Packing halls still stack cartons on pallets by hand, and the work wears out backs and shoulders. An integrator needs a palletizing robot arm on a pedestal that can work beside people. They will fit it to one customer's line, with their own tool and floor scanner where needed, or move it to another site later.

The machine takes closed, flat-topped cartons one at a time from a conveyor behind it and stacks them on a pallet at either side. It runs two shifts a day indoors, in carton dust. If mains or air fails, neither the arm nor the carton may drop, and a trapped person must be freed without mains. The floor may be drilled once the position is settled; until then the machine must run standing free.

The maker is a machine builder with machining, sheet-metal, welding and assembly shops. Outside suppliers offer castings, forgings, extrusions, mouldings, printed parts, gears, electronics and coatings.

| Need | Target or limit |
|---|---|
| Yearly volume | 12 |
| Carton | up to 30 kg; 400 × 300 × 200 mm or larger |
| Rate | 7 cartons a minute |
| Pallets | two, up to 1,200 × 1,200 mm, 150 mm high |
| Top of stack | 2,100 mm above the floor |
| Clear height in the hall | 3,300 mm |
| Floor area without pallets | 1,750 × 2,050 mm |
| Mass | 450 kg |
| Supply | 230 V single-phase, 3 kW; air at 6 bar |
| Protection | IP54 |
| Work beside people | ISO 10218-1 |
| Tool face | ISO 9409-1-63-4-M6 |
| Moving it | truck forks 125 × 50 mm, 500 mm between centres |

The designer's answer:

**What the far corner of the pallet asks**

1. **Reach.** A pallet stands 20 mm clear of base and outrigger. Its farthest 400 × 300 carton then has its centre 1,549 mm from the column's axis. On the lowest layer the carton's top is at 350 mm. The wrist stands 369 mm above the cups, so it is 1,056 mm below a shoulder at 1,775 mm. With the tool's fixed side offset of 317 mm, shoulder to wrist must be √(1,549² − 317² + 1,056²) = 1,848 mm. Links of 1,015 and 860 mm give 1,875.

2. **Fixed shoulder.** A flat-folding arm on a lifting column would need 1,750 mm of stroke, from 350 to 2,100 mm, and a guarded slideway. The fixed shoulder reaches both levels. Its height lets the shoulder housing, 148 mm deep below its axis, pass over the console's top box at 1,602 mm.

3. **Five axes.** Stacking needs place, height and turn, with the carton kept level. Parallelogram rods could level it, but they would run along both links and make pinch points beside people. A small wrist drive does it instead. A sixth axis, a forearm roll, has no task here.

**Holding 30 kg at full stretch**

4. **Load.** Estimated masses are 18 kg for wrist and tool, 14 kg for the forearm and 42 kg for the upper arm. The shoulder carries (48 × 1.875 + 14 × 1.4 + 42 × 0.5) × 9.81 ≈ 1,280 N m, the elbow about 460.

5. **Drives.** Five joints share three sizes. Each has a frameless motor, a strain wave set, a crossed roller bearing and a spring-applied brake round a hollow shaft. Gearing efficiency is taken as 0.78.

| Axis | Needs, N m | Motor × ratio × 0.78 | Rated / peak | Brake × ratio |
|---|---|---|---|---|
| Base | about 500, half of it for the drive's own rotor, for 100° in 1.4 s at 1.09 m | 11 × 100: 858 | 600 / 800 | 600 |
| Shoulder | 1,280, held still | 11 × 160: 1,373 | 1,370 / 1,900 | 1,920 |
| Elbow | 460 | 4.5 × 160: 562 | 560 / 800 | 960 |
| Wrist pitch | 29, carton 100 mm off centre | 1.27 × 100: 99 | 87 / 200 | 200 |
| Tool turn | about 20, its own rotor included, for 180° in 1.4 s | 99 | 87 / 100 | 200 |

   At 100:1 the shoulder would have only 858 N m, so it gets 160:1 and turns at 112°/s. The large motor's back-EMF at 3,000 rpm is 0.816 × 11/70 × 314 = 40 V, below the 48 V bus.

6. **Bearings.** In a brake stop of 2,560 N m (item 9) the base's bearing takes 2 × 2,560 / 0.149 = 34 kN. An RB12025 bears about 100 kN at rest.

7. **Links.** Upper arm and forearm are A356 tubes, Ø130 × 6.5 and Ø100 × 5, flared to the joints. Even a brake stop (item 9) on the upper arm's narrow part gives 2,560,000 / 74,200 = 35 MPa, and one at the elbow, of 960 / 0.75 = 1,280 N m, gives the forearm at most 1,280,000 / 33,800 = 38. Sand-cast A356-T6 yields at about 165.

**Joints that come off one at a time**

8. **Bands.** Axial screws between housings would lie where no straight driver reaches. A two-part band wedges two 15° lips together instead, with two screws reached from outside. The large band presses with about 130 kN, so the faces begin to open only at 130 × (0.09² + 0.065²) / (4 × 0.09) = 4.5 kN m.

9. **Dowels.** A brake stop with gearing friction, taken here at 0.75 to be safe, can reach 1,920 / 0.75 = 2,560 N m. Face friction holds only about 130,000 × 0.1 × 0.0775 = 1,000. Eleven Ø8 dowels on a 148 mm circle take it all at 3.1 kN, or 63 MPa, each. The twelfth place is empty, so a link fits one way only.

**Standing without anchors**

10. **Base.** A T-shaped welded base has six levelling feet, and its outriggers run behind the pallets. The nearest tipping edge is 608 mm from the column's axis. Two ballast plates of 20 kg lie on the deck's rear, where they about balance the cabinet's offset. At 439 kg, without a carton, weight holds 439 × 9.81 × 0.608 = 2,620 N m, against 1,280 held still and 2,560 in a downward brake stop. That holds only for a level arm. Stretched out 45° upward with a carton, it slows at (2,560 − 910) / 207 = 8.0 rad/s² and also pushes the column sideways, 1,775 mm above the floor, with 131 × 8.0 × 0.707 = 740 N. That asks 2,560 + 740 × 1.775 = 3,870 N m against (469 × 9.81 + 740) × 0.608 = 3,250, so feet can lift there too. Outriggers 85 mm shorter a side and no ballast would hold only 396 × 9.81 × 0.57 = 2,210. A machine that weighs under 430 kg gets further plates on top.

11. **Column.** A 180 × 5 square tube stands on a 20 mm sole. At 2,560 N m it sees about 16 MPa at the harness hole, before local concentration. Stiffness matters more: 1,280 N m bends the tube by 0.45 mrad, about 0.8 mm at the tool, and the base's own tilt comes on top. A machined plate on shims levels the arm above the welded head. The arm's foot has six M12 on a 240 mm circle, so an integrator can set it on another stand.

**Keeping hold of the carton**

12. **Gripper.** Clamps would need room beside each carton. Fifty-four valved cups in three extruded sections lift from above, and uncovered cups shut themselves. The smallest carton, gripped 25 mm off centre, covers 48. At 40 kPa over an effective 30 mm, they lift 48 × 28 = 1,350 N against 294 N of weight.

13. **Failures.** Brakes close without power. A non-return valve and the cups' valves keep the vacuum in if the tube fails. A 5 l reservoir gives about six seconds to set the carton down if the supply does. A battery box plugs into the foot's socket and releases one joint at a time without mains. Nobody trapped can wait for a service kit, so each machine is delivered with its own charged box. It hangs in sight, outside the arm's reach, and its charge is checked every month. The model's pieces don't include it yet.

**Cables and air inside the arm**

14. Two 48 V leads, a six-core control cable and an 8 mm air tube pass through bores of 34, 27 and 18 mm, with plugs and an air union at each joint. Nothing hangs outside to catch a person. The last joint has a rotary union and slip ring. Motor, brake and encoder leads end at the joint's own board.

**How the pieces are made, at 12 machines a year**

- Base, column, cover, cabinet and console: laser-cut sheet and plate, bent or rolled where needed, and a sawn square tube for the column, welded and coated. Threaded pads are drilled in jigs. The two ballast plates are cut from 20 mm plate.
- Housings and link tubes: sand-cast, with draft and cored rooms; only joint faces, seats and holes are milled.
- Flanges, gear cases and motor cases: turned aluminium, 7075 for the pieces round the output bearing.
- Shafts and output tubes: 42CrMo4, hardened and ground for seals and bearings.
- Caps and port collar: printed resin, with no mould for 12 to 24 of a kind.
- Gripper sections: sawn from an aluminium profile.
- Bought: motors, reducers, bearings, brakes, encoders, seals, cups, ejector, rotary union and cabinet electrics.

**Order of assembly and service**

1. Weld and coat the frames; fit feet, corner blocks, pallet sensors and ballast.
2. Bolt down the column, shim the arm plate level, fit cover and hatch.
3. Fit cabinet, electrics, air reservoir, door and console.
4. Build each drive on the bench, push it in through its housing's neck, fit the board and run it in.
5. Bolt on the foot, then band on joints and links outward, plugging leads and air at each.
6. Fit caps, top box, tool socket, spacer and gripper; test earthing, stops, brakes and battery box.

For service, four screws free a cap and open the board. A joint comes off at its bands without opening its neighbours.

**Check against the brief**

| Target | Verdict |
|---|---|
| 12 a year | Met by the chosen processes; not costed |
| 30 kg | Met for holding: at full stretch the shoulder's motor gives 1,280 / 160 = 8 N m of its lasting 11; its reducer's life is open, see below |
| Smallest carton, pallets | Met: 1,875 mm of arm for 1,848 |
| Stack 2,100 mm | Met: 1,770 mm radius there, 1,549 needed |
| 7 a minute | To be tested: for a near place on the pallet, moves planned at 6.9 s and suction of about 0.5 s give 8.1 a minute; far corners take longer |
| Clear height 3,300 mm | Met while stacking: at most 2,943 mm, with the upper arm upright and the forearm sloping down. The arm could reach higher, so the controller must limit it |
| Floor area | Met: 1,740 × 1,849 mm over blocks and isolator handle |
| 450 kg | Not shown: the pieces add up to about 439 kg, 40 of it ballast, which leaves 11 for cables, paint and scatter; to be weighed. Any excess must come off the sheet metal, since the ballast is needed |
| 230 V, 3 kW | Not shown: the 40 A breaker is only sure to trip at 58, which with 3 A more at 48 V and 240 W at 24 V lets (48 × 61 + 240) / 0.9 ≈ 3.5 kW through. The arm supply must be limited to (3,000 × 0.9 − 240) / 48 ≈ 51 A; brief peaks to be tested |
| Air at 6 bar | Not shown: the ejector is rated for 6 bar at its own inlet, and regulator, tube and unions take some of that; its vacuum is to be measured with 6 bar at the cabinet |
| IP54 | To be tested |
| ISO 10218-1 | Not met standing free, while a brake stop can lift a foot; anchored, to be tested, with the scanner's stop and the second processors' watch |
| Tool face | Met: the flange is Ø80 for 16 mm behind its face, since a tool that centres on the outside would not go over the Ø90 that covers the output seal |
| Forks | Met: openings 260 × 85 mm, 500 apart; balance to be tried at first lift |
| Mains or air failure | To be tested |
| Freeing a person without mains | To be tested, with the battery box that each machine has |
| Running unanchored | Not met while a brake stop can lift feet: an upward one, or a downward one of a raised arm (item 10). With the shoulder's brake changed as below, to be tested at a reduced speed of 2.5 m/s at the tool or less |
| Two shifts | Not shown: the life of reducers and bearings must be worked out from the cycle's torques and speeds, and the motors' heat in their closed housings tested |

Trade-offs I accept, save where something must change:

- An upward brake stop at full reach can lift the near feet by an estimated 7 mm until the floor anchors are set. The base's top speed at long reach also needs them. Outriggers and ballast are sized for a downward stop of a level arm, but in an upward one gravity helps the brake. The masses of item 4 have 207 kg m² and 131 kg m about the shoulder, so the arm slows at (2,560 + 1,280) / 207 = 18.6 rad/s² and lifts on the column with 131 × 18.6 = 2,440 N. With the carton, that leaves (469 × 9.81 − 2,440) × 0.608 = 1,310 N m of hold against 2,560. Empty, the arm has 101 kg m² and 74 kg m, lifts with 74 × (2,560 + 730) / 101 = 2,410 N and leaves only (439 × 9.81 − 2,410) × 0.608 = 1,150. Beside people no foot may lift, so until it is anchored the arm must go up, and come down from a raised pose, more slowly, at a speed that trial stops, downward ones too, with and without a carton, have yet to set. The brake pulls as hard on a slow arm, only for less time, so that speed may be far below 2.5 m/s at the tool. Nor does any speed mend the sum itself: the shoulder needs a brake that closes in two steps, the first one weaker. How weak must be worked out for all poses, since the arm may not drop meanwhile.
- The shoulder's reducer is rated 970 N m. Held always at full stretch it would have (970 / 1,280)³ = 0.44 of its nominal life. The usual carrying pose asks about 630 N m. Whether that is enough for two shifts stays open until the real cycle is reckoned through.
- The arm has no hard stops; the controller keeps it off cabinet and column. One fault in it could crush someone there, so the second processors on the joints' boards, which keep each joint within its own limits and can stop the machine, also watch the whole arm's clearance there. They send one another all five joints' angles over the bus, and any of them stops the machine if the arm comes too near or an angle fails to arrive.
- Collisions are sensed from motor current and encoders, without torque sensors, so contact forces must be measured. Wrist, tool and carton at 2.5 m/s carry 48 × 2.5² / 2 = 150 J, far too much for a blow, so the integrator's floor scanner, plugged into the guard socket, stops the arm before anyone is within reach, at a cost in rate. Only to slow it would take a safe signal to the joints' boards, for which safety relay and control cable have no way free. The scanner's field must reach beyond the arm's by what someone walks while the arm stops, and that time is to be measured. No bridging plug comes with the machine, so it can't run without a guard.

I hold back the release until the shoulder's brake is changed and trial stops have set the speed for moves up and down without anchors. The model that follows doesn't have that brake or that limit yet.

design.py (build123d, millimetres) builds the pieces and their assembly, and ends with product, the parts list, where each made piece names the folder of its shop programs. Its other words: bodies: what moves as one, the first standing still; joins: how the copies of a body hold; joints: a tree, each at 0 in the pose drawn; after: joints that move first; holds_by: the pair that keeps a setting, or hand, or load; stops: copies that meet at the end of a range; couples: gears, screws, belts and cables; cables: drawn only; order: each copy with the way it comes from, and how far; show: about six seconds of the product at work; yearly: how many are made in a year; spec: the ratings, loads, sizes and flows of such a product; drives: what moves each axis; tools: tool points with their payload; unit: two parts of one bought reducer or screw. Part 1 of 5:

FILE: design.py
"""Collaborative carton palletizer, 30 kg: a five-axis arm on a fixed column, with its cabinet, base and vacuum gripper."""

from collections import defaultdict, namedtuple
from functools import cache
from math import ceil, copysign, cos, radians, sin, sqrt, tan

from build123d import *


# ---------------------------------------------------------------- Fits and threads
SLIP, WIDE_SLIP, PRESS, DRIVE, BOND = 0.03, 0.1, 0.02, 0.05, 0.06  # play or interference on the diameter
CLOSE = 0.02  # play of the pilots that centre a strain wave set
LEAD = 0.5  # lead-in chamfer
GAP = 1  # running gap between a link and the next
G_1_8 = 9.73  # pipe thread G1/8, ISO 228
PITCH = {3: 0.5, 4: 0.7, 5: 0.8, 6: 1, 8: 1.25, G_1_8: 0.907, 10: 1.5, 12: 1.75, 14: 2, 16: 2, 20: 1.5}
TAP_DRILL = {3: 2.5, 4: 3.3, 5: 4.2, 6: 5, 8: 6.8, G_1_8: 8.8, 10: 8.5, 12: 10.2, 14: 12, 16: 14, 20: 18.5}
CLEAR = {3: 3.4, 4: 4.5, 5: 5.5, 6: 6.6, 8: 9, 10: 11, 12: 13.5, 14: 15.5, 16: 17.5}
HEAD = {3: 5.5, 4: 7, 5: 8.5, 6: 10, 8: 13, 10: 16, 12: 18, 14: 21, 16: 24}  # ISO 4762
SINK = {3: 6.5, 4: 8, 5: 9.5, 6: 11, 8: 14, 10: 17.5, 12: 20}  # counterbores
DRILL_POINT = 140
PANEL_HOLE, PANEL_THREAD = 22.3, 22  # IEC 60947-5-1
RUBBER_FIT = 0.3  # interference of a lip seal or bush in its bore

# ---------------------------------------------------------------- Joints
SPLINE_SCREWS, HUB_SCREWS, HUB_DOWELS = 16, 8, 4
DRAW_GAP = 0.2  # under a bearing cap's flange while its spigot lies on the outer ring
# Between the inner ring and its clamp lies a shim, chosen from 0.4 to 0.7 to be thicker by the nip than the gap that is gauged there
RING_SHIM, RING_NIP, SHIM_PLAY = 0.5, 0.04, 1
SPIGOT = 4  # height of the pilot on each link flange
FLANK, BAND_PLAY, BAND_SPLIT = 15, 0.3, 2  # a link band: the angle of its flanks, the gap at each side, and the gap that its screws draw on
SPLINE_SPIGOT = 3
CASE_SPIGOT = 3
KEEPER_M, KEEPER_GRIP = 4, 3.5  # two screws keep the bearing cap on a drive that is out of its housing
PASTE = 0.2  # heat paste between the gear case's sleeve and the motor's flanges, on the diameter
CAP_WALL, CAP_STRIP, CAP_STRIP_FREE = 3, 1, 1.5  # the foam strip is squeezed by a third
SHIM = 1  # between the rear rotor bearing and the brake, chosen for 0.05 of end play once the motor is shut
REAR_LIP, REAR_FLOAT = 1.5, 0.3  # the lip before the rear rotor bearing, and the room in which that bearing floats
FLAT = 0.8  # depth of the two flats that drive the brake's hub
BORE_SEAL_W = 4
CAP_SCREW, CAP_SCREW_INSET, LUG_D, LUG_DEPTH, LUG_SPOT, WELL_D, WELL_FLOOR = 4, 11, 16, 20, 12, 11.5, 4
FLOOR_DRAFT, CORE_R = 1.5, 3
ROOT_FLOOR = 14  # of the forearm root's neck
CLOCK = -90  # a drive stands so in its housing that its bridge and motor leads face the bulge
BOARD_HOLE, BOARD_T = 32, 1.6
PILLAR_ANGLES = (90, 210, 330)
HEAT_PAD, LARGE_HEAT_PAD, HEAT_PAD_T, HEAT_PAD_FREE, HEAT_PLATE_T = (42, 10), (68, 14), 2, 2.5, 8  # under a board's bridge
POST_D, POST_M, POST_INSET, POST_ANGLE = 25, 6, 17, 22  # two posts take the bridge's heat down to the housing's wall
RETAINER_T, RETAINER_RING, RETAINER_ARM = 1.5, 44, 8
MOUNT_D, MOUNT_TOP, MOUNT_ROOM = 88, 4, 11
HEAD_T, HEAD_W, HEAD_PITCH, RING_T, READ_GAP = 4, 8, 12, 5, 0.3  # encoder read heads and rings
HEAD_SHIM = 1  # under each read head; chosen from 0.5 to 1.5 for the read gap, once the ring's level is gauged
SET_SCREW = (3, 6)  # holds an encoder ring against its shoulder
ENCODER_NOTCH = (6, 9)  # the motor encoder's lead is laid into it, with its plug on
EDGE = 0.3  # on bearings and other bought rings
AIR_ARCH, UNION_DROP, UNION_L = 13, 16, 32  # the air tube passes so far over the retainer, and parts at a union beside the board
# The last joint's rotary union stands on the output tube's end, with its nose in the tube; a spring arm keeps its case from turning
SWIVEL_D, SWIVEL_H, SWIVEL_SPINDLE, SWIVEL_NOSE, SWIVEL_ARM_T, SWIVEL_PORT_D, PUSH_IN = 28, 32, 12, 30, 0.8, 12, 12
SWIVEL_SEAT, SWIVEL_SEAT_L = 18.2, 32  # ground into the small output tube's end for that nose
SWIVEL_PORT, SWIVEL_LEAD = 76, 35  # the angles at which air and lead enter its case
SWIVEL_OUTLETS = (-2, 0), (5, 0)  # where they leave its nose
# width, length, pitch of the leads; each plug passes the hollow shaft or window that its leads run through
PLUGS = {"Trunk": (13, 29, 8.5), "Large motor": (11, 33, 9), "Motor": (9, 28, 7.5), "Wrist trunk": (8, 16, 5), "Wrist motor": (7, 18, 5), "Signal": (5, 10, 1.25)}
# The leads leave these plugs sideways, through a hood that is clipped on afterwards
ANGLED_PLUGS = ("Trunk", "Large motor")
# over the board: the socket's top and the plug's
PLUG_TOPS = {"Trunk": (14, 24), "Large motor": (14, 24), "Motor": (11, 18), "Wrist trunk": (9, 14), "Wrist motor": (9, 14), "Signal": (8, 12)}
# hole, which is 0.2 over the contact, and places in pitches
POWER_PINS = {"Trunk": (6.2, (-1, 1)), "Large motor": (7.2, (-1, 0, 1)), "Motor": (4.7, (-1, 0, 1)),
              "Wrist trunk": (3.2, (-1, 1)), "Wrist motor": (2.2, (-1, 0, 1)), "Signal": (0, ())}
# Each lead rises at its socket's angle
SOCKET_ANGLES = {"bore": 0, "wrist": 0, "branch": 118, "motor": 270, "brake": 152, "motor encoder": 178, "output encoder": 35, "tool": 62}
# pcd: of the pillars; bridge: from the axis to the row of transistors; pad: the heat pad under them; sockets: kind, and distance from the axis
Board = namedtuple("Board", "name retainer pillar pillar_l d pcd bridge pad sockets")
SIGNALS = ("brake", "motor encoder", "output encoder")
# The drive board's pillars keep the pins of its wrist socket clear of the output encoder's ring, which turns under them
DRIVE_BOARD = Board("Drive board", "Cable retainer", "Board pillar", 13, 120, 88, 44, HEAT_PAD, {
    "bore": ("Trunk", 47), "branch": ("Trunk", 47), "motor": ("Motor", 53), "wrist": ("Wrist trunk", 30), **dict.fromkeys(SIGNALS, ("Signal", 53))})
# Base and shoulder have a wider board with a heavier bridge, on the same pillars
LARGE_BOARD = DRIVE_BOARD._replace(name="Large drive board", d=144, bridge=46, pad=LARGE_HEAT_PAD, sockets={
    **{name: socket for name, socket in DRIVE_BOARD.sockets.items() if name != "wrist"}, "motor": ("Large motor", 63)})
WRIST_BOARD = Board("Wrist board", "Wrist retainer", "Wrist pillar", 12, 90, 78, 27, HEAT_PAD, {
    "bore": ("Wrist trunk", 30), "branch": ("Wrist trunk", 30), "motor": ("Wrist motor", 37), **dict.fromkeys((*SIGNALS, "tool"), ("Signal", 38))})


class Joint:
    """One size of joint. Its z is the joint's axis, toward the cap; its x runs out along the branch."""

    def __init__(self, **sizes):
        self.__dict__.update(sizes)
        self.r, self.stub = self.barrel / 2, self.barrel - 2
        self.out_z = -self.neck
        self.link_z = self.out_z - self.band_w / 2
        self.lip_t = self.flank(self.waist_d / 2)
        self.gear_case_z = self.out_z + GAP + self.bearing_cap_t
        self.housing_end = self.gear_case_z + self.gear_flange
        self.ring_top = self.housing_end + self.ring_t
        self.bearing_z = self.gear_case_z + self.bearing_spigot
        self.bearing_top = self.bearing_z + self.bearing_w
        self.cup_z = self.bearing_top + self.clamp_lip + 1
        self.hub_z = self.cup_z - self.hub_drop
        self.flange_top = self.hub_z - self.clamp_t
        self.spline_top = self.hub_z + self.reducer_l
        self.spline_z = self.spline_top - self.spline_w
        self.front_top = self.spline_top + self.front_t
        self.sleeve_top = self.front_top + self.case_flange
        self.gear_case_top = self.sleeve_top if self.sleeved else self.spline_z
        self.shaft_seal_z = self.spline_top + SPLINE_SPIGOT
        self.front_bearing_z = self.shaft_seal_z + self.shaft_seal_w + 1
        self.stator_z = self.front_bearing_z + self.ball_w + 2
        self.rear_wall_z = self.stator_z + self.stator_l + 1.5
        self.rear_bearing_z = self.rear_wall_z + REAR_LIP
        self.brake_z = self.rear_bearing_z + self.ball_w + SHIM
        self.mount_z = self.brake_z + self.brake_l
        self.shaft_end = self.mount_z + MOUNT_ROOM - HEAD_SHIM - HEAD_T - READ_GAP
        self.mount_top = self.mount_z + MOUNT_ROOM + MOUNT_TOP
        self.tube_end = self.mount_top + HEAD_SHIM + HEAD_T + READ_GAP + RING_T
        self.board_z = self.mount_top + self.board.pillar_l
        self.heat_z = self.board_z - HEAT_PAD_T - HEAT_PLATE_T
        self.retainer_z = self.board_z + BOARD_T + self.board.pillar_l
        self.ball_split = (self.journal + self.ball_d) / 2
        self.tube_seat, self.ring_seat = self.tube_d - 2, self.journal - 2

    def flank(self, r):
        """Thickness of a link flange's lip at this radius."""
        return self.rim + (self.lip_d / 2 - r) * tan(radians(FLANK))

    def seam(self, x):
        """Height of the cap's seam, which climbs toward the branch."""
        return self.seam_z + max(x - self.seam_knee, 0) * tan(radians(self.seam_angle))


def three_sizes(**rows):
    return [Joint(**{name: row[k] for name, row in rows.items()}) for k in range(3)]


LARGE, MEDIUM, SMALL = three_sizes(
    name=("large", "medium", "small"),
    # housing and cap
    barrel=(224, 170, 130), bulge=(36, 34, 25), wall=(7, 6, 5), neck=(140, 103, 90), branch=(144, 103, 83),
    floor_z=(-80, -60, -45), floor_r=(8, 6, 5), cap_top=(188, 134, 122), cap_r=(18, 14, 11),
    seam_z=(55, 42, 42), seam_knee=(-70, -52, -30), seam_angle=(23, 23, 18), seam_r=(100, 75, 60),
    # link flanges: two lips, drawn together by a band in two halves that lies flush with the links
    band_w=(28, 17, 17), lip_d=(180, 134, 98), waist_d=(166, 122, 88), rim=(6, 3.5, 3.5), link_wall=(14, 10, 8),
    band_m=(8, 6, 5), band_pitch=(198, 150, 114), band_seat=(19, 13, 11), band_notch=(16, 12, 10),
    # the pilot that centres a link, and the ring of dowels that carries its torque
    link_pilot=(130, 96, 66), dowel=(8, 6, 4), dowel_l=(20, 16, 12), dowel_pcd=(148, 107, 77), dowel_places=(12, 12, 8),
    # the cartridge's seat
    ring_t=(28, 20, 19), seat_d=(196, 143, 102), mount_pcd=(210, 155, 114), mount_m=(6, 6, 5), mount_screws=(20, 12, 12),
    gear_flange=(6, 5, 5), ledge=(26, 19, 14), sleeved=(False, True, True),
    # crossed roller bearing with its catalogue's shoulders, its cap and clamp, and the lip seal
    bearing=("RB12025", "RB9016", "RB6013"), bearing_bore=(120, 90, 60), bearing_d=(180, 130, 90), bearing_w=(25, 16, 13),
    bearing_split=(149, 108, 74), inner_shoulder=(133, 98, 68), outer_shoulder=(164, 118, 81),
    bearing_cap_t=(14, 11, 9), bearing_spigot=(3, 2, 2), clamp_t=(14, 6, 5), clamp_lip=(5, 4, 3), web=(35, 25, 16),
    land_d=(160, 115, 78), seal_d=(176, 130, 90), seal_w=(8, 7, 6),
    # strain wave set
    reducer=(58, 40, 25), reducer_l=(72, 50, 35), spline_d=(195, 135, 85), spline_w=(25, 17, 10), spline_pilot=(156, 108, 67),
    spline_pcd=(175, 120, 75), spline_m=(10, 6, 4), cup_d=(148, 102, 63),
    hub_d=(93, 64, 42), hub_t=(14, 9, 6), hub_drop=(9, 6, 4), hub_pcd=(70, 50, 33), hub_m=(14, 10, 6), hub_dowel_pcd=(106, 77, 51),
    # motor, brake and shafts
    front_t=(12, 9, 7), case_flange=(8, 6, 5), case_d=(127, 104, 66),
    stator_d=(115, 94, 60), stator_bore=(74, 60, 40), stator_l=(88, 45, 46), winding=(9, 7, 5), window=((38, 13), (32, 11), (22, 8)),
    journal=(55, 45, 30), rotor_seat=(59, 48, 33), collar=(63, 51, 35), shaft_bore=(45, 36, 24), bore_seal_d=(47, 38, 26),
    ball=(6811, 6809, 6806), ball_d=(72, 58, 42), ball_w=(9, 7, 7), shaft_seal_d=(68, 55, 40), shaft_seal_w=(7, 5, 4),
    brake_d=(120, 100, 66), brake_l=(30, 20, 17), brake_pcd=(106, 86, 54), brake_m=(5, 4, 3), brake_turn=(30, 30, 90),
    tube_d=(40, 32, 22), tube_bore=(34, 27, 18), encoder_d=(72, 62, 42), mount_room=(78, 68, 48), pillar_thread=(15, 15, 6),
    board=(LARGE_BOARD, DRIVE_BOARD, WRIST_BOARD), heat_notch=(36, 28, None),  # the motor's leads rise through this notch in the heat plate
    lane=(80, 68, 52), lane_end=(16, 0, 0),  # how far from the axis the cables run down, and the level at which they turn to the branch
)

# ---------------------------------------------------------------- Links
SHOULDER_Z, UPPER_ARM, FOREARM = 1775, 1015, 860
Tube = namedtuple("Tube", "first second length d wall flares")
UPPER_TUBE = Tube(LARGE, MEDIUM, UPPER_ARM - LARGE.branch - MEDIUM.branch, 130, 6.5, (125, 165))
FORE_TUBE = Tube(MEDIUM, SMALL, FOREARM - MEDIUM.neck - SMALL.branch, 100, 5, (150, 80))
TUBE_MOUTH = 18  # the bore in a pilot is this much under it
COLUMN_TOP = 1524
FOOT_H, FOOT_D, FOOT_RIM, FOOT_FLARE, FOOT_BORE = SHOULDER_Z - LARGE.neck - COLUMN_TOP, 264, 18, 250, 196
FOOT_TOP = FOOT_H - LARGE.band_w / 2
FOOT_PCD, FOOT_M, FOOT_SCREWS, FOOT_DOWEL = 240, 12, 6, 8
PORT_W, PORT_H, PORT_Z, PORT_R = 84, 32, 38, 5
COLLAR_L, COLLAR_WALL, COLLAR_PLAY = 17, 2, 0.4  # the collar round the port is a piece of its own, since the foot is turned
SOCKET_SEAT, SOCKET_HOLE, SOCKET_SCREWS = 105, 16, [(-19, 0), (19, 0)]  # the seat: from the axis to the floor of the foot's port
SOCKET_FLANGE, SOCKET_STUB = (52, 24), 16

# ---------------------------------------------------------------- Tool
TOOL_D, TOOL_T, TOOL_FACE_L = 90, 28, 16  # the face keeps the standard's diameter over that length
ISO_D, ISO_PCD, ISO_M, ISO_PILOT, ISO_PIN = 80, 63, 6, 40, 6  # ISO 9409-1-63-4-M6
ISO_DEPTH, TOOL_TURN = 6, 45
TOOL_SOCKET_D, TOOL_SOCKET_T, TOOL_SOCKET_L, TOOL_SOCKET_PCD, NIPPLE = 34, 7, 20, 27, (10, 8)  # the ejector plugs into it as the gripper goes on
SPACER_L, SPACER_D, SPACER_BORE, SPACER_TOP, SPACER_FOOT, SPACER_FOOT_D, SPACER_PCD = 119, 52, 32, 18, 12, 88, 72
EXHAUST_D = 12
PLATE_L, PLATE_W, PLATE_T, PLATE_R = 430, 165, 15, 12
CHANNEL_W, CHANNEL_DEPTH, LID_W, LID_T, LID_PLAY = 22, 7, 30, 2, 0.4
O_RING, GLAND_DEPTH = (14, 2), 1.6  # squeezed by a fifth
GASKET_T, GASKET_GAP = 1, 0.8  # free, and drawn tight
SECTION_W, SECTION_H, SECTION_L, SECTION_PITCH, END_T = 150, 54, 282, 152, 8
SECTION_WALL, SECTION_FLOOR, WEB_X, WEB_W, WEB_DEPTH, END_SCREW_Z, SECTION_SCREW_Y = 3, 6, 21, 12, 33, -26, 65
SLOT_Z, SLOT_W, SLOT_ROOM = -25, 8, (5, 13)
SHELF_T = 2  # shuts the upper corners off from the vacuum
SUCTION_D, EJECTOR_M, EJECTOR_D = 12, 20, 28
CUP_PITCH, CUP_ROWS, CUP_D, CUP_H, STEM_L = 50, (3, 6), 40, 38, 25

# ---------------------------------------------------------------- Base
DECK_Z, DECK_T, PLATE, SKIRT_Z = 162, 4, 3, 3
UNDER_DECK = DECK_Z - DECK_T
BASE_HALF, BASE_FRONT, BEAM_FRONT, BEAM_BACK, BEAM_HALF = 425, -975, 625, 830, 870
FORK_Y, FORK_W, FORK_H, FORK_T = (220, -280), 260, 85, 3
RIB_Y, RIB_T, WAY_X, WAY_Z, WAY_D = (160, -160, -680), 6, 180, 125, 30
HALVING_Z, HALVING_PLAY = 80, 0.2  # the sides run on to the beam's back; they and its front are slotted into each other
BEAM_WAY, BEAM_FLOOR_T, DRAIN_D = 745, 2, 12  # where the sensor cables pass the sides; a floor boxes each outrigger
PAD_W, PAD_T = 300, 20
FOOT_PAD, FOOT_PAD_T, FOOT_PAD_Z = 70, 20, 23
SPANNER_W, SPANNER_H = 70, 14  # slots to the levelling feet, behind the corner blocks and in the fork channels
SENSOR_X, SENSOR_Z, SENSOR_HOLE, SENSOR_SCREWS, GUIDE_HOLES = 630, 80, 36, (96, 56), (190, 88)
NOTCH_W, NOTCH_Z, EYE_X, EYE_Z, EYE_D = 100, 43, 847, 102, 18
BLOCK_W, BLOCK_H, BLOCK_T, BLOCK_SINK, BLOCK_SCREWS = 90, 76, 20, 11, (54, 30)
ANCHOR_M = 10  # a floor anchor of the site goes down through each corner block
BACKING, BACKING_T = (80, 48), 10  # takes a corner block's threads
BALLAST, BALLAST_T, BALLAST_SCREWS, BALLAST_PLACES = (640, 200), 20, (560, 140), [(-330, 728), (330, 728)]  # on the deck's rear, against the cabinet's offset

# ---------------------------------------------------------------- Column and cabinet
SHEET, BEND_R = 1.5, 1.5
BEND = SHEET + BEND_R
COLUMN_W, COLUMN_WALL, COLUMN_R, END_PLATE, END_PLATE_T = 180, 5, 10, (290, 275), 20
SOLE_SCREWS, COLUMN_BORE, HARNESS_Z, HARNESS_D = (240, 230), 120, 1200, 50
# The arm stands on a machined plate, which is screwed to the welded head over shims that take up the weld's warp and set it level
COLUMN_HEAD_T, ARM_PLATE_T, ARM_PLATE_M, ARM_PLATE_SCREWS, PLATE_SHIM, PIN_DEPTH = 12, 24, 10, (236, 70), (30, 10.5, 1), 12
CAB_HALF, CAB_FRONT, CAB_BACK, CAB_R, COVER_BACK = 220, -965, -145, 55, 165
COVER_LIP, COVER_SCREW_PITCH, HEAD_SCREWS = 30, 110, (250, 240)
HATCH, HATCH_Z, HATCH_LAP, HATCH_ROWS = (340, 1120), 760, 24, 6  # in the cover's back, to the column's screws and the harness
DESK_KNEE, DESK_ANGLE, BAND_H = -300, 25, 186
FLOOR_T, FLOOR_SCREWS = 2, [(x, y) for x in (-150, 150) for y in (-200, -550, -900)]
DUCT_AT = (WAY_X - 80, -260)  # where the sensor cables go down through the deck
DOOR_SEAM, DOOR_GAP, DOOR_DEPTH, DOOR_Z = -872, 3, 16, 169
FRAME_X, FRAME_T, FRAME_FRONT, FRAME_OPENING = -198, 2, -890, (-186, -845, 215, 55)  # opening: back, front, sill, head
HINGE_AT, HINGE_Z, HINGE_SCREWS = (-212, -157), (280, 790, 1300), 36  # three hinges hold the door's plain back edge on its seal
VENT_Y, VENT_Z, VENT_SLOT, VENT_PITCH, VENT_COUNT = -205, (325, 1221), (32, 7), 17, 8
LOCK_Y, LOCK_Z = -820, 675
LOCK_FLATS, LOCK_STUD, LOCK_STUD_L = 20, 115, 10  # the lock's shank has two flats, and a stud so far under it holds its tail
KEY_NOTCH, KEY_REACH = 3.2, 24.1  # of the isolator's hole, IEC 60947-5-1
ISOLATOR_PLATE, ISOLATOR_SCREWS, ISOLATOR_FLANGE_T = 64, (48, 48), 4  # four screws from inside draw switch and handle together
ISOLATOR_Z, LAMP_Z, LAMP_L, LAMP_W = 922, 583, 408, 16
FAN_AT, FAN_HOLE, FAN_SCREWS, GRILLE_HOLE, GRILLE_PITCH = (-700, 320), 114, 105, 8, 10
MAINS_AT, AIR_AT, GUARD_AT = (-240, 280), (-330, 340), (-420, 380)
TANK_AT, TANK_D, TANK_L, TANK_FOOT, TANK_SCREWS = (-40, -585), 150, 330, (40, 400, 3), 370  # the air reservoir, on the cabinet's floor
ARM_PLUG_D, ARM_PLUG_L, ARM_PLUG_NOSE = 42, 70, (30, 12)  # ends the arm's harness, and passes the grommets
EARTH_INLET, EARTH_LOW, EARTH_HIGH = (170, 380), (-120, 420), (170, 1260)  # earth studs on the cabinet's back
EARTH_DECK, EARTH_DOOR, EARTH_CONSOLE = (-112, -273), (-280, 480), (-420, 1345)
STRAP_X, STRAP_W, STRAP_H, STRAP_T, STRAP_STUD = 110, 30, 100, 3, 30
PANEL_AT, PANEL_SIZE, PANEL_T, BAR, BAR_L, BAR_PITCH, PANEL_SCREWS = (-515, 730), (650, 560), 5, (20, 10), 620, 520, 580
RAIL_V, RAIL_L, RAIL_SCREWS = -50, 600, 570
# on the desk, measured down the slope from its knee
SLOT_AT, SLOT_SIZE, SPEAKER_SCREWS = 101, (365, 10), (175, 220)
BEZEL_AT, BEZEL_SIZE, BEZEL_T, SCREEN_AT, SCREEN_SIZE, SCREEN_STUDS = 507, (376, 344), 8, 473, (328, 250), (352, 226)
BUTTON_AT, BUTTON_PITCH = 653, 59
BOX_SIZE, BOX_Y, BOX_PILLARS, BOX_WAY = (220, 152, 76.5), -222, (120, -175), 20
VOICE_WINDOW, VOICE_X, VOICE_SCREWS = (62, 40), -17, (196, 40)
# name: size, place on the mounting plate, grams, and what it is
PANEL_UNITS = {
    "Arm supply": ((278, 178, 64), (-160, 150), 4000, "power supply 230 V to 48 V 62 A 3000 W with built-in fan"),
    "Arm socket": ((50, 60, 52), (35, 150), 250, "panel socket with two poles of 48 V 70 A, six of 48 V 5 A and one for 8 mm air"),
    "Controller": ((200, 150, 60), (190, 150), 1800, "motion controller 24 V 40 W with CAN, audio output and 16 I/O"),
    "Brake chopper": ((200, 80, 50), (-190, -195), 1200, "brake chopper 48 V 60 A with 500 W resistor"),
    "Valve unit": ((120, 70, 60), (30, -195), 700, "filter regulator with non-return valve, pressure switch and bistable solenoid valve 24 V 2 W, 8 bar"),
    "Precharge resistor": ((30, 30, 16), (135, -180), 40, "wirewound resistor 10 ohm 50 W in an aluminium case"),
    "Mains filter": ((100, 56, 40), (230, -195), 400, "mains filter 250 V 16 A"),
}
RAIL_UNITS = {
    "Terminal block": ((90, 60, 48), (-200,), 300, "rail terminal block 16 mm2 76 A with earth terminals"),
    "Arm breaker": ((18, 82, 70), (-135,), 120, "circuit breaker one-pole C40 72 V DC 40 A"),
    "Aux breaker": ((18, 82, 70), (-97,), 120, "circuit breaker one-pole C3 72 V DC 3 A"),
    "Contactor": ((45, 80, 90), (-60, 10), 450, "safety contactor 48 V DC 80 A, coil 24 V"),
    "Precharge relay": ((18, 82, 95), (-25,), 110, "relay with force-guided contacts 48 V DC 6 A, coil 24 V"),
    "Release diodes": ((18, 82, 95), (-260,), 80, "rail diode module, two pairs with common cathode 100 V 3 A, and four through terminals"),
    "Safety relay": ((45, 100, 110), (90,), 320, "configurable two-channel safety relay 24 V, with five delayed contact pairs of 48 V 4 A"),
    "Control supply": ((63, 120, 110), (180,), 800, "rail power supply 230 V to 24 V 10 A 240 W"),
    "Breaker": ((36, 82, 70), (260,), 220, "circuit breaker two-pole C16 230 V 16 A"),
}
EAR, EAR_T, LUG_T, LUG_L = 14, 2, 1, 20
STUD_FOOT, EARTH_FOOT = (6.5, 0.8), (13, 2)  # the flanges of an M5 weld stud, ISO 13918 type PT, and of an earthing stud
CLINCH_HOLE = {5: 6.4, 6: 8.7}
WASHER = {5: (10, 5.3, 1), 6: (12, 6.4, 1.6)}  # ISO 7089

# ================================================================ Features
UP, DOWN = (Align.CENTER, Align.CENTER, Align.MIN), (Align.CENTER, Align.CENTER, Align.MAX)
# kind: "plain", "flat" (bottom), "tap" or "ream"; sink: the counterbore's diameter and depth
Holes = namedtuple("Holes", "face spots d depth kind through sink", defaults=("plain", True, None))
# a flange on the edge a to b of a flat blank (the blank on its left); holes: along the edge, out from the bend, diameter
Flange = namedtuple("Flange", "a b length angle holes", defaults=(90, ()))


def polar(r, angle):
    return r * cos(radians(angle)), r * sin(radians(angle))


def pilot(bore):
    """The diameter of a spigot that slides into this bore."""
    return bore - (SLIP if bore <= 100 else WIDE_SLIP)


def circle(pcd, count, start=None):
    """Spots on a bolt circle; without a start they straddle the x axis."""
    start = 180 / count if start is None else start
    return [polar(pcd / 2, start + 360 * k / count) for k in range(count)]


def corners(size, at=(0, 0)):
    return [(at[0] + x * size[0] / 2, at[1] + y * size[1] / 2) for x in (-1, 1) for y in (-1, 1)]


def top(z):
    return Plane.XY.offset(z)


def under(z):
    return Plane((0, 0, z), x_dir=(1, 0, 0), z_dir=(0, 0, -1))


def drilled_depth(h):
    """How deep a blind hole has the drill's full diameter."""
    return h.depth + (2 * PITCH[h.d] if h.kind == "tap" else LEAD * (h.kind == "ream"))


def section(points):
    """A half section in r and z. A point (r, z, radius) is reached by an arc."""
    with BuildSketch(Plane.XZ) as sketch:
        with BuildLine():
            for a, b in zip(points, [*points[1:], points[0]]):
                if len(b) == 3:
                    RadiusArc(a[:2], b[:2], b[2])
                elif a[:2] != b:
                    Line(a[:2], b)
        make_face()
    return sketch.sketch


def steps(*lands, lead=LEAD, inside=False):
    """The outline of a stepped shaft or bore from (diameter, from, to) in rising z, each exposed corner chamfered."""
    points, way = [], 1 if inside else -1
    for k, (d, z0, z1) in enumerate(lands):
        for z, other, into in ((z0, lands[k - 1][0] if k else None, 1), (z1, lands[k + 1][0] if k + 1 < len(lands) else None, -1)):
            rise = 2 * lead + 1 if other is None else max((other - d) * way / 2, 0)
            c = lead if rise > lead + 0.4 else rise  # a low step is all chamfer
            points += [(d / 2 + way * c, z), (d / 2, z + into * c)][::into] if c else [(d / 2, z)]
    return [p for k, p in enumerate(points) if not k or p != points[k - 1]]


def turned(outside, bore):
    """The half section between an outside and a bore, both in rising z."""
    return section([*outside, *reversed(bore)])


def bore_steps(*lands, lead=LEAD):
    return steps(*lands, lead=lead, inside=True)


def hole_shape(h):
    points = [(0, 0), (h.sink[0] / 2, 0), (h.sink[0] / 2, -h.sink[1]), (h.d / 2, -h.sink[1])] if h.sink else [(0, 0), (h.d / 2, 0)]
    points.append((h.d / 2, -h.depth))
    if h.through or h.kind == "flat":
        points.append((0, -h.depth))
    else:
        r, deep = (TAP_DRILL[h.d] if h.kind == "tap" else h.d) / 2, drilled_depth(h)
        points += [(r, -h.depth)] * (h.kind == "tap") + [(r, -deep), (0, -deep - r / tan(radians(DRILL_POINT / 2)))]
    with BuildPart() as tool:
        revolve(section(points), Axis.Z)
    return tool.part


def drill(*groups):
    """Cuts groups of holes into the part that is being built."""
    for h in groups:
        tool = hole_shape(h)
        with Locations(*(h.face.location * Pos(*spot) for spot in h.spots)):
            add(tool, mode=Mode.SUBTRACT)


def opening(size):
    """A round hole, or a window of that width and height."""
    with BuildSketch() as sketch:
        RectangleRounded(*size, 2) if isinstance(size, tuple) else Circle(size / 2)
    return sketch.sketch


def flange_shape(f, t, r):
    along = Vector(f.b) - Vector(f.a)
    out = Vector(along.Y, -along.X).normalized()
    s, c = sin(radians(f.angle)), cos(radians(f.angle))
    inner, outer = (r * s, t + r - r * c), ((r + t) * s, (t + r) * (1 - c))
    with BuildPart() as part:
        with BuildSketch(Plane(f.a, x_dir=out, z_dir=-along)):
            with BuildLine():
                RadiusArc((0, 0), outer, -r - t)
                Polyline(outer, Vector(outer) + Vector(c, s) * f.length, Vector(inner) + Vector(c, s) * f.length, inner)
                RadiusArc(inner, (0, t), r)
                Line((0, t), (0, 0))
            make_face()
        extrude(amount=-along.length)
        for u, v, size in f.holes:
            with BuildSketch(Plane(Vector(f.a) + out * outer[0] + Vector(0, 0, outer[1]), x_dir=along, z_dir=out * s - Vector(0, 0, c))):
                with Locations((u, v)):
                    add(opening(size))
            extrude(amount=-t, mode=Mode.SUBTRACT)
    return part.part


def fold(flanges, t=SHEET, r=BEND_R):
    """Adds flanges, bent up, to the flat part that is being built."""
    for f in flanges:
        add(flange_shape(f, t, r))


def pierce(spots, d):
    """Round holes in the sketch that is being drawn."""
    with Locations(*spots):
        Circle(d / 2, mode=Mode.SUBTRACT)


def outline(*points):
    """A polygon through these corners."""
    face = Face(Wire.make_polygon(list(dict.fromkeys(points))))
    return face if face.normal_at().Z > 0 else -face


# ================================================================ Housings and caps
def oval(j, inset, z):
    """The plan of a housing: round on the branch side, drawn out on the other."""
    with BuildSketch(top(z)) as sketch:
        with Locations((-j.bulge / 2, 0)):
            SlotCenterToCenter(j.bulge, j.barrel - 2 * inset)
    return sketch.sketch


def seam_bend(j):
    """Where the seam leaves the level, and where its slope begins."""
    reach = j.seam_r * tan(radians(j.seam_angle / 2))
    end = j.seam_knee + reach * cos(radians(j.seam_angle))
    return (j.seam_knee - reach, j.seam_z), (end, j.seam(end))


@cache
def above_seam(j, lift=0):
    """All that lies above the seam between housing and cap."""
    (x0, z0), (x1, z1) = seam_bend(j)
    far = j.barrel
    with BuildPart() as part:
        with BuildSketch(Plane.XZ):
            with BuildLine():
                RadiusArc((x0, z0 + lift), (x1, z1 + lift), -j.seam_r)
                Polyline((x1, z1 + lift), (far, j.seam(far) + lift), (far, 2 * far), (-far, 2 * far), (-far, z0 + lift), (x0, z0 + lift))
            make_face()
        extrude(amount=far, both=True)
    return part.part


def cap_screws(j):
    """Each cap screw's place and the level of its seat."""
    reach = (j.r - CAP_SCREW_INSET) * sqrt(0.5)
    return [(x, y, int(j.seam(x - LUG_SPOT / 2)) - 1) for x in (reach, -j.bulge - reach) for y in (reach, -reach)]


def post_spots(j):
    """Where the heat posts stand in a housing's bulge."""
    return [(x - j.bulge, y) for x, y in (polar(j.r - POST_INSET, 180 + s * POST_ANGLE) for s in (-1, 1))] if j is not SMALL else []


def branch_face(j):
    return Plane((j.branch - j.band_w / 2, 0, 0), x_dir=(0, 0, 1), z_dir=(1, 0, 0))


def link_faces(j, root=False):
    """A housing's link flanges: its branch, and in the forearm's root its neck too."""
    return [branch_face(j), under(j.out_z + j.band_w / 2)][: 1 + root]


def lip_outline(j, z=0, way=-1):
    """A link flange from its face at z: the lip's rim and flank, and the waist behind it."""
    return [(j.lip_d / 2, z), (j.lip_d / 2, z + way * j.rim), (j.waist_d / 2, z + way * j.lip_t), (j.waist_d / 2, z + way * j.band_w / 2)]


def link_lip(j):
    with BuildPart() as part:
        revolve(section([(0, 0), *lip_outline(j), (0, -j.band_w / 2)]), Axis.Z)
    return part.part


def link_dowel_spots(j):
    """The ring's first place stays empty, so that a link goes on one way only."""
    return circle(j.dowel_pcd, j.dowel_places, 180)[1:]


def dowel_holes(j, face, sliding=False):
    """The dowels are pressed into the flange that has the pilot, and slide into its mate, whose holes are deeper."""
    play, spare = (SLIP, 1) if sliding else (0, 0)
    return Holes(face, link_dowel_spots(j), j.dowel + play, j.dowel_l / 2 + spare, "ream", False)


def neck_end(j, root):
    """The outer and inner level of the neck's end, and its bore."""
    return (j.out_z + j.band_w, j.out_z + j.band_w + ROOT_FLOOR, j.link_pilot) if root else (j.housing_end, j.ring_top, j.seat_d)


@cache
def housing_body(j, root=False, stock=0):
    """The outside of a housing, without its link flanges and before its rim is cut, with stock on the end faces."""
    end, height = neck_end(j, root)[0] - stock, j.cap_top
    rise = 2 * j.r * tan(radians(FLOOR_DRAFT))
    with BuildPart() as bulge:
        extrude(oval(j, 0, j.floor_z - 10), amount=height - j.floor_z + 10)
        with BuildSketch(Plane.YZ):
            with BuildLine():
                ThreePointArc((-j.barrel, j.floor_z + 2 * rise), (0, j.floor_z), (j.barrel, j.floor_z + 2 * rise))
                Polyline((j.barrel, j.floor_z + 2 * rise), (j.barrel, end), (-j.barrel, end), (-j.barrel, j.floor_z + 2 * rise))
            make_face()
        extrude(amount=j.barrel, both=True, mode=Mode.SUBTRACT)
        split(bisect_by=Plane.YZ, keep=Keep.BOTTOM)
        floor = bulge.faces().sort_by(Axis.Z)[0]
        fillet([e for e in floor.edges() if e.center().X < -1], j.floor_r)
    with BuildPart() as part:
        add(bulge.part)
        with Locations((0, 0, end)):
            Cylinder(j.r, height - end, align=UP)
        with BuildSketch(Plane.YZ):
            Circle(j.stub / 2)
        extrude(amount=j.branch - j.band_w + stock)
    return part.part


@cache
def housing_room(j, root=False, stock=0):
    """The cored room in a housing, less the lugs for the cap's screws and the heat posts."""
    inner, floor = neck_end(j, root)[1], j.floor_z + j.wall + 2
    with BuildPart() as barrel:
        with Locations((0, 0, inner)):
            Cylinder(j.r - j.wall, j.cap_top - inner, align=UP)
        fillet(barrel.edges().group_by(Axis.Z)[0], CORE_R)
    with BuildPart() as bulge:
        extrude(oval(j, j.wall, floor), amount=j.cap_top - floor)
        fillet(bulge.edges().group_by(Axis.Z)[0], CORE_R)
    with BuildPart() as part:
        with BuildSketch(Plane.YZ):
            Circle(j.stub / 2 - j.wall)
        extrude(amount=j.branch - j.band_w - j.link_wall)
        fillet(part.edges().group_by(Axis.X)[-1], CORE_R)
        split(bisect_by=top(inner), keep=Keep.TOP)
        add([barrel.part, bulge.part])
        for x, y, z in cap_screws(j):
            with Locations((x, y, z - LUG_DEPTH)):
                Cylinder(LUG_D / 2, int(j.seam(x + LUG_D / 2)) - z + LUG_DEPTH + 1 + stock, align=UP, mode=Mode.SUBTRACT)
        for x, y in [] if root else post_spots(j):
            with BuildSketch(top(j.seam_z - LUG_DEPTH)):
                with Locations((x - POST_D / 2, y)):
                    SlotCenterToCenter(POST_D, POST_D + 1)
            extrude(amount=LUG_DEPTH + 1 + stock, mode=Mode.SUBTRACT)
    return part.part


def mount_spots(j):
    return circle(j.mount_pcd, j.mount_screws)


def housing_holes(j, root=False):
    """The holes of the branch, the neck and the rim."""
    branch, *neck = ([dowel_holes(j, face, sliding=True)] for face in link_faces(j, root))
    rim = [Holes(top(z), [(x, y), (x, -y)], CAP_SCREW, 10, "tap", False) for x, y, z in cap_screws(j)[::2]]
    if root:
        return branch, neck[0], rim
    rim += [Holes(top(j.seam_z), post_spots(j), POST_M, LUG_DEPTH, "tap")] * bool(post_spots(j))
    return branch, [Holes(under(j.housing_end), mount_spots(j), j.mount_m, 2 * j.mount_m + 3, "tap", False)], rim


def make_housing(j, root=False):
    """A joint's housing. The forearm's root is the same shell with a link flange for its neck."""
    neck = (link_faces(j, root)[1], j.link_pilot, j.band_w / 2 + ROOT_FLOOR) if root else (under(j.housing_end), j.seat_d, j.ring_t)
    bores = [(branch_face(j), j.link_pilot, j.band_w / 2 + j.link_wall), neck]
    with BuildPart() as part:
        add(housing_body(j, root))
        add(housing_room(j, root), mode=Mode.SUBTRACT)
        add(above_seam(j), mode=Mode.SUBTRACT)
        with Locations(*link_faces(j, root)):
            add(link_lip(j))
        for face, d, depth in bores:
            with Locations(face):
                Cylinder(d / 2, depth, align=DOWN, mode=Mode.SUBTRACT)
                Cone(d / 2, d / 2 + LEAD, LEAD, align=DOWN, mode=Mode.SUBTRACT)
        with Locations(*cap_screws(j)):
            Cylinder(LUG_SPOT / 2, LUG_DEPTH, align=UP, mode=Mode.SUBTRACT)
        drill(*sum(housing_holes(j, root), []))
    return part.part


def band_outline(j):
    half, mouth, floor = j.band_w / 2 - BAND_PLAY, j.waist_d / 2 + 0.5, j.lip_d / 2 + 1
    side = [(floor, j.flank(floor)), (mouth, j.flank(mouth)), (mouth, half)]
    return steps((j.stub, -half, half)), [*((r, -z) for r, z in reversed(side)), *side]


def band_face(y, way=1):
    return Plane((0, y, 0), x_dir=(1, 0, 0), z_dir=(0, way, 0))


def band_spots(j):
    return [(s * j.band_pitch / 2, 0) for s in (-1, 1)]


def band_grip(j):
    return j.band_seat + BAND_SPLIT / 2


def band_holes(j, tapped):
    if tapped:
        return blind(band_face(BAND_SPLIT / 2, -1), band_spots(j), j.band_m, band_grip(j), 1.5)
    return Holes(band_face(j.band_seat), band_spots(j), CLEAR[j.band_m], j.band_seat - BAND_SPLIT / 2)


def make_band(j, tapped=False):  # its screws lie in the open, where a driver reaches them
    """Half of a link band. Its flanks wedge the two lips together as the screws draw the halves shut."""
    with BuildPart() as part:
        revolve(turned(*band_outline(j)), Axis.Z)
        split(bisect_by=band_face(BAND_SPLIT / 2), keep=Keep.TOP)
        if not tapped:
            with BuildSketch(band_face(j.band_seat)):
                with Locations(*((2 * x, 0) for x, _ in band_spots(j))):
                    SlotCenterToCenter(j.band_pitch, j.band_notch)
            extrude(amount=j.r, mode=Mode.SUBTRACT)
        drill(band_holes(j, tapped))
    return part.part


def cap_solid(j, inset):
    with BuildPart() as part:
        extrude(oval(j, inset, 0), amount=j.cap_top - inset)
        fillet(part.edges().group_by(Axis.Z)[-1], j.cap_r - inset)
    return part.part


def make_cap(j):  # of a flame-retardant resin that keeps its shape to 110 C
    with BuildPart() as wells:
        for x, y, z in cap_screws(j):
            with Locations((x, y, z)):
                Cylinder(WELL_D / 2, j.cap_top - z, align=UP)
            with Locations(Pos(x, y, z + LUG_DEPTH / 2) * Rot(Z=(45 if x > 0 else 135) * (1 if y > 0 else -1))):
                Box(CAP_SCREW_INSET, CAP_WALL, j.cap_top, align=(Align.MIN, Align.CENTER, Align.MIN))
        add(cap_solid(j, CAP_WALL / 2), mode=Mode.INTERSECT)
    with BuildPart() as part:
        add(cap_solid(j, 0))
        add(cap_solid(j, CAP_WALL), mode=Mode.SUBTRACT)
        add(above_seam(j, CAP_STRIP), mode=Mode.INTERSECT)
        add(wells.part)
        drill(*(Holes(top(j.cap_top), [(x, y)], CLEAR[CAP_SCREW], j.cap_top - z, sink=(SINK[CAP_SCREW], j.cap_top - z - WELL_FLOOR)) for x, y, z in cap_screws(j)))
    return part.part


def make_cap_strip(j):
    with BuildPart() as part:
        extrude(oval(j, 0.3, 0), amount=j.cap_top)
        extrude(oval(j, CAP_WALL, 0), amount=j.cap_top, mode=Mode.SUBTRACT)
        add(above_seam(j), mode=Mode.INTERSECT)
        add(above_seam(j, CAP_STRIP_FREE), mode=Mode.SUBTRACT)
    return part.part


# ================================================================ Tubes and foot
def flare(run, rise):
    """Radius of the arc that leaves a tube's side smoothly and rises so far over that run."""
    return (run**2 + rise**2) / (2 * rise)


def tube_outside(t):
    r, (a, b), r0, r1 = t.d / 2, t.flares, t.first.stub / 2, t.second.stub / 2
    return [(r0, 0), (r, a, flare(a, r0 - r)), (r, t.length - b), (r1, t.length, flare(b, r1 - r))]


def tube_room(t):
    """The cored room between a tube's two end flanges."""
    r, (a, b), ends = t.d / 2, t.flares, []
    for j, run in ((t.first, a), (t.second, b)):
        big = flare(run, j.stub / 2 - r)
        ends.append((r + big - sqrt((big + t.wall) ** 2 - (run - j.link_wall) ** 2), big + t.wall))
    low, high = t.first.link_wall, t.length - t.second.link_wall
    with BuildPart() as part:
        revolve(section([(0, low), (ends[0][0], low), (r - t.wall, a, ends[0][1]), (r - t.wall, t.length - b), (ends[1][0], high, ends[1][1]), (0, high)]), Axis.Z)
        rims = part.edges().filter_by(GeomType.CIRCLE).group_by(Axis.Z)
        fillet(rims[0] + rims[-1], CORE_R)
    return part.part


def tube_ends(t):
    """The size and the face of each link flange."""
    return (t.first, under(-t.first.band_w / 2)), (t.second, Plane((0, 0, t.length + t.second.band_w / 2), x_dir=(-1, 0, 0), z_dir=(0, 0, 1)))

def make_tube(t):
    with BuildPart() as part:
        revolve(section([(0, 0), *tube_outside(t), (0, t.length)]), Axis.Z)
        add(tube_room(t), mode=Mode.SUBTRACT)
        for j, face in tube_ends(t):
            r = pilot(j.link_pilot) / 2
            with Locations(face):
                add(link_lip(j))
                Cylinder(r, SPIGOT - LEAD, align=UP)
            with Locations(face.offset(SPIGOT)):
                Cone(r, r - LEAD, LEAD, align=DOWN)
                Cylinder((j.link_pilot - TUBE_MOUTH) / 2, SPIGOT + j.band_w / 2 + j.link_wall, align=DOWN, mode=Mode.SUBTRACT)
            drill(dowel_holes(j, face))
    return part.part


def foot_outline(j=LARGE):
    shoulder = FOOT_H - j.band_w
    outside = [*steps((FOOT_D, 0, FOOT_RIM), lead=1), (FOOT_FLARE / 2, FOOT_RIM), (j.stub / 2, shoulder - 2, flare(shoulder - 2 - FOOT_RIM, (FOOT_FLARE - j.stub) / 2)),
               (j.stub / 2, shoulder - LEAD), (j.stub / 2 - LEAD, shoulder), *reversed(lip_outline(j, FOOT_TOP))]
    return outside, bore_steps((FOOT_BORE, 0, shoulder - j.link_wall), (j.link_pilot, shoulder - j.link_wall, FOOT_TOP))


def port_face():
    return Plane((-SOCKET_SEAT, 0, PORT_Z), x_dir=(0, -1, 0), z_dir=(-1, 0, 0))


def foot_holes():
    return [dowel_holes(LARGE, top(FOOT_TOP), sliding=True),
            Holes(top(FOOT_RIM), circle(FOOT_PCD, FOOT_SCREWS), CLEAR[FOOT_M], FOOT_RIM),
            Holes(under(0), circle(FOOT_PCD, 2, 0), FOOT_DOWEL, 10, "ream", False),
            Holes(port_face(), [(0, 0)], SOCKET_HOLE, SOCKET_SEAT - FOOT_BORE / 2 + 1), Holes(port_face(), SOCKET_SCREWS, 3, SOCKET_SEAT - FOOT_BORE / 2 + 3, "tap")]


def make_foot():
    with BuildPart() as part:
        revolve(turned(*foot_outline()), Axis.Z)
        with Locations(*((x, y, FOOT_RIM) for x, y in circle(FOOT_PCD, FOOT_SCREWS))):
            Cylinder(SINK[FOOT_M] / 2, FOOT_H, align=UP, mode=Mode.SUBTRACT)
        with BuildSketch(port_face()):
            RectangleRounded(PORT_W, PORT_H, PORT_R)
        extrude(amount=FOOT_D / 2, mode=Mode.SUBTRACT)
        drill(*foot_holes())
    return part.part


def make_port_collar():
    """It lies in the foot's port under the service socket's flange, and stands out of the flare."""
    with BuildPart() as part:
        for inset, floor, mode in ((COLLAR_PLAY / 2, 0, Mode.ADD), (COLLAR_PLAY / 2 + COLLAR_WALL, COLLAR_WALL, Mode.SUBTRACT)):
            with BuildSketch(top(floor)):
                RectangleRounded(PORT_W - 2 * inset, PORT_H - 2 * inset, PORT_R - inset)
            extrude(amount=COLLAR_L - floor, mode=mode)
        chamfer(part.faces().sort_by(Axis.Z)[0].edges(), LEAD)
        drill(Holes(top(COLLAR_WALL), [(0, 0)], SOCKET_HOLE, COLLAR_WALL), Holes(top(COLLAR_WALL), SOCKET_SCREWS, CLEAR[3], COLLAR_WALL))
    return part.part


# ================================================================ Cartridge
def screw_length(grip, m, turns=1.5):
    """The shortest stock screw that passes the grip and engages so many diameters."""
    return next(n for n in (6, 8, 10, 12, 16, 20, 25, 30, 35, 40, 45, 50, 55, 60, 65, 70, 80, 90, 100, 110) if n >= grip + turns * m)


def blind(face, spots, m, grip, turns=1.25):
    """Blind threads for the screws that pass this grip."""
    return Holes(face, spots, m, ceil(screw_length(grip, m, turns) - grip + 1.5 * PITCH[m]), "tap", False)


def hub_grip(j):
    return j.hub_t + j.clamp_t


def spline_grip(j):
    return j.sleeve_top - j.spline_z


def mount_grip(j):
    return j.bearing_cap_t + j.gear_flange - j.mount_m - 0.5


def brake_grip(j):
    return j.mount_top - j.brake_z - j.brake_m - 0.5


def hub_spots(j):
    return circle(j.hub_pcd, HUB_SCREWS, 0)


def hub_dowel_spots(j):
    return circle(j.hub_dowel_pcd, HUB_DOWELS, 180 / HUB_SCREWS)


def brake_spots(j):
    return circle(j.brake_pcd, 3, j.brake_turn)


def flange_back(j):
    """An output flange inside its joint: the seal's land, the bearing's shoulder and its seat."""
    lands = (j.land_d, j.out_z, j.bearing_z - 2), (j.inner_shoulder, j.bearing_z - 2, j.bearing_z), (j.bearing_bore + PRESS / 2, j.bearing_z, j.flange_top)
    return [(j.land_d / 2, j.out_z), *steps(*lands)[2:]]


def hub_holes(j):
    """In an output flange's back: the threads for the hub's screws, and the dowels that take the torque from the clamp."""
    face = top(j.flange_top)
    return [blind(face, hub_spots(j), j.hub_m, hub_grip(j)), Holes(face, hub_dowel_spots(j), j.dowel, j.dowel_l / 2, "ream", False)]


def output_flange_outline(j):
    r, start, web = pilot(j.link_pilot) / 2, j.link_z - SPIGOT, j.flange_top - j.web
    return ([(r - LEAD, start), (r, start + LEAD), (r, j.link_z), *lip_outline(j, j.link_z, 1), *flange_back(j)],
            bore_steps((j.link_pilot - TUBE_MOUTH, start, web), (j.tube_seat, web, j.flange_top)))


def output_flange_holes(j):
    return [*hub_holes(j), dowel_holes(j, under(j.link_z))]


def make_output_flange(j):
    with BuildPart() as part:
        revolve(turned(*output_flange_outline(j)), Axis.Z)
        drill(*output_flange_holes(j))
    return part.part


def bearing_cap_outline(j):
    front, back = j.out_z + GAP, j.gear_case_z - DRAW_GAP
    return (steps((j.barrel, front, back), (pilot(j.bearing_d), back, j.bearing_z)),
            bore_steps((j.seal_d, front, front + j.seal_w + 1), (j.outer_shoulder, front + j.seal_w + 1, j.bearing_z)))


def keeper_spots(j):
    return circle(j.mount_pcd, 2, 0)


def bearing_cap_holes(j):
    front = under(j.out_z + GAP)
    return [Holes(front, mount_spots(j), CLEAR[j.mount_m], j.bearing_cap_t, sink=(SINK[j.mount_m], j.mount_m + 0.5)),
            Holes(front, keeper_spots(j), CLEAR[KEEPER_M], j.bearing_cap_t, sink=(SINK[KEEPER_M], j.bearing_cap_t - KEEPER_GRIP))]


def make_bearing_cap(j):
    """Holds the output seal. Its spigot meets the bearing's outer ring first, so the drive's mounting screws clamp even the narrowest ring."""
    with BuildPart() as part:
        revolve(turned(*bearing_cap_outline(j)), Axis.Z)
        drill(*bearing_cap_holes(j))
    return part.part


def bearing_clamp_outline(j):
    lip, end = j.bearing_top + RING_SHIM - RING_NIP, j.bearing_top + j.clamp_lip
    return (steps((j.bearing_bore - CLOSE, j.flange_top, lip), (j.inner_shoulder, lip, end)),
            bore_steps((j.tube_d + 1, j.flange_top, j.hub_z), (j.hub_d, j.hub_z, end)))


def bearing_clamp_holes(j):
    back = j.bearing_top + j.clamp_lip
    return [Holes(top(j.hub_z), hub_spots(j), CLEAR[j.hub_m], j.clamp_t), Holes(top(back), hub_dowel_spots(j), j.dowel, back - j.flange_top, "ream")]


def make_bearing_clamp(j):
    """Centres the flexspline and is dowelled to the output flange; its lip clamps the bearing's inner ring through a shim."""
    with BuildPart() as part:
        revolve(turned(*bearing_clamp_outline(j)), Axis.Z)
        drill(*bearing_clamp_holes(j))
    return part.part


def ring_shim_blank(j):
    with BuildSketch() as sketch:
        Circle(j.inner_shoulder / 2)
        Circle((j.bearing_bore + SHIM_PLAY) / 2, mode=Mode.SUBTRACT)
    return sketch.sketch


def make_ring_shim(j):
    with BuildPart() as part:
        extrude(ring_shim_blank(j), amount=RING_SHIM)
    return part.part


def output_tube_lands(j):
    """From the front: the seat in the output flange, the track of the bore seal and the tail bush, the encoder ring's seat."""
    ring = j.tube_end - RING_T
    return [(j.tube_seat - BOND, j.flange_top - j.web, j.flange_top), (j.tube_d - SLIP, j.flange_top, ring), (j.tube_seat - SLIP, ring, j.tube_end)]


def output_tube_outline(j, seated=True):
    start, seat = j.flange_top - j.web, j.tube_end - SWIVEL_SEAT_L
    bore = [(j.tube_bore, start, seat), (SWIVEL_SEAT, seat, j.tube_end)] if seated and j is SMALL else [(j.tube_bore, start, j.tube_end)]
    return steps(*output_tube_lands(j), lead=0.3), bore_steps(*bore, lead=0.3)


def make_output_tube(j):
    with BuildPart() as part:
        revolve(turned(*output_tube_outline(j)), Axis.Z)
    return part.part


def gear_case_outline(j):
    ledge, sleeve = j.spline_z - j.ledge, [(j.spline_d + PASTE, j.spline_z, j.sleeve_top)] * j.sleeved
    return (steps((j.barrel, j.gear_case_z, j.housing_end), (pilot(j.seat_d), j.housing_end, j.ring_top), (j.seat_d - 1, j.ring_top, j.gear_case_top)),
            bore_steps((j.bearing_d, j.gear_case_z, j.bearing_top), (j.outer_shoulder, j.bearing_top, ledge), (j.spline_pilot, ledge, j.spline_z), *sleeve))


def gear_case_holes(j):
    front = under(j.gear_case_z)
    return [Holes(front, mount_spots(j), CLEAR[j.mount_m], j.gear_flange), Holes(front, keeper_spots(j), KEEPER_M, j.gear_flange, "tap"),
            blind(top(j.spline_z), circle(j.spline_pcd, SPLINE_SCREWS), j.spline_m, spline_grip(j), 1.5)]


def make_gear_case(j):
    """Carries bearing and circular spline, and leads the motor's heat to the housing: through the large spline, and by a sleeve past the smaller ones."""
    with BuildPart() as part:
        revolve(turned(*gear_case_outline(j)), Axis.Z)
        drill(*gear_case_holes(j))
    return part.part


def front_flange_outline(j):
    end, lip, nose = j.front_bearing_z + j.ball_w, j.front_bearing_z - 1, j.front_top + CASE_SPIGOT
    return (steps((j.spline_d, j.spline_top, j.front_top), (j.stator_d - SLIP, j.front_top, nose), (j.ball_d + 10, nose, end)),
            bore_steps((j.spline_pilot, j.spline_top, j.shaft_seal_z), (j.shaft_seal_d, j.shaft_seal_z, lip),
                       (j.ball_split + 1, lip, j.front_bearing_z), (j.ball_d - PRESS, j.front_bearing_z, end), lead=0.3))


def front_flange_holes(j):
    return [Holes(top(j.front_top), circle(j.spline_pcd, SPLINE_SCREWS), CLEAR[j.spline_m], j.front_t)]


def make_front_flange(j):
    with BuildPart() as part:
        revolve(turned(*front_flange_outline(j)), Axis.Z)
        drill(*front_flange_holes(j))
    return part.part


def motor_case_outline(j):
    stop, seat = j.stator_z + j.stator_l - j.winding, j.rear_bearing_z - REAR_FLOAT
    return (steps((j.spline_d, j.front_top, j.sleeve_top), (j.case_d, j.sleeve_top, j.brake_z)),
            bore_steps((j.stator_d, j.front_top, stop), (j.stator_d - 2, stop, j.rear_wall_z),
                       (j.ball_split + 1, j.rear_wall_z, seat), (j.ball_d, seat, j.brake_z), lead=0.3))


def motor_lead_face(j):
    return Plane((0, -j.case_d / 2, j.rear_wall_z - 0.3 - j.window[1] / 2), x_dir=(1, 0, 0), z_dir=(0, -1, 0))


def window_depth(j):
    return (j.case_d - j.stator_d) / 2 + 4.5


def motor_case_holes(j):
    return [Holes(top(j.sleeve_top), circle(j.spline_pcd, SPLINE_SCREWS), CLEAR[j.spline_m], j.case_flange),
            Holes(top(j.brake_z), brake_spots(j), j.brake_m, j.brake_z - j.rear_wall_z, "tap")]


def make_motor_case(j):
    with BuildPart() as part:
        revolve(turned(*motor_case_outline(j)), Axis.Z)
        with BuildSketch(motor_lead_face(j)):
            SlotOverall(*j.window)
        extrude(amount=-window_depth(j), mode=Mode.SUBTRACT)
        drill(*motor_case_holes(j))
    return part.part


def rotor_shaft_lands(j):
    """From the front: wave generator, seal and bearing, collar, rotor, bearing, brake hub, encoder ring."""
    collar, rotor, ring = j.front_bearing_z + j.ball_w, j.stator_z + j.winding, j.shaft_end - RING_T
    return [(j.journal - 1 + DRIVE, j.spline_z, j.spline_top), (j.journal + PRESS / 2, j.spline_top, collar),
            (j.collar, collar, rotor), (j.rotor_seat - BOND, rotor, j.rear_bearing_z),
            (j.journal + PRESS / 2, j.rear_bearing_z, j.brake_z), (j.journal - BOND, j.brake_z, ring), (j.ring_seat - SLIP, ring, j.shaft_end)]


def rotor_shaft_outline(j):
    seal = j.spline_z + BORE_SEAL_W
    return steps(*rotor_shaft_lands(j), lead=0.3), bore_steps((j.bore_seal_d, j.spline_z, seal), (j.shaft_bore, seal, j.shaft_end), lead=0.3)


def hub_flats(j):
    """Across the flats in the brake's hub, and the level at which the hub stops on them."""
    return j.journal - 2 * FLAT, j.brake_z + 1


def make_rotor_shaft(j):
    across, z = hub_flats(j)
    with BuildPart() as part:
        revolve(turned(*rotor_shaft_outline(j)), Axis.Z)
        with BuildSketch(top(z)):
            Rectangle(j.collar, j.collar)
            Rectangle(j.collar, across - BOND, mode=Mode.SUBTRACT)
        extrude(amount=j.shaft_end - z, mode=Mode.SUBTRACT)
    return part.part
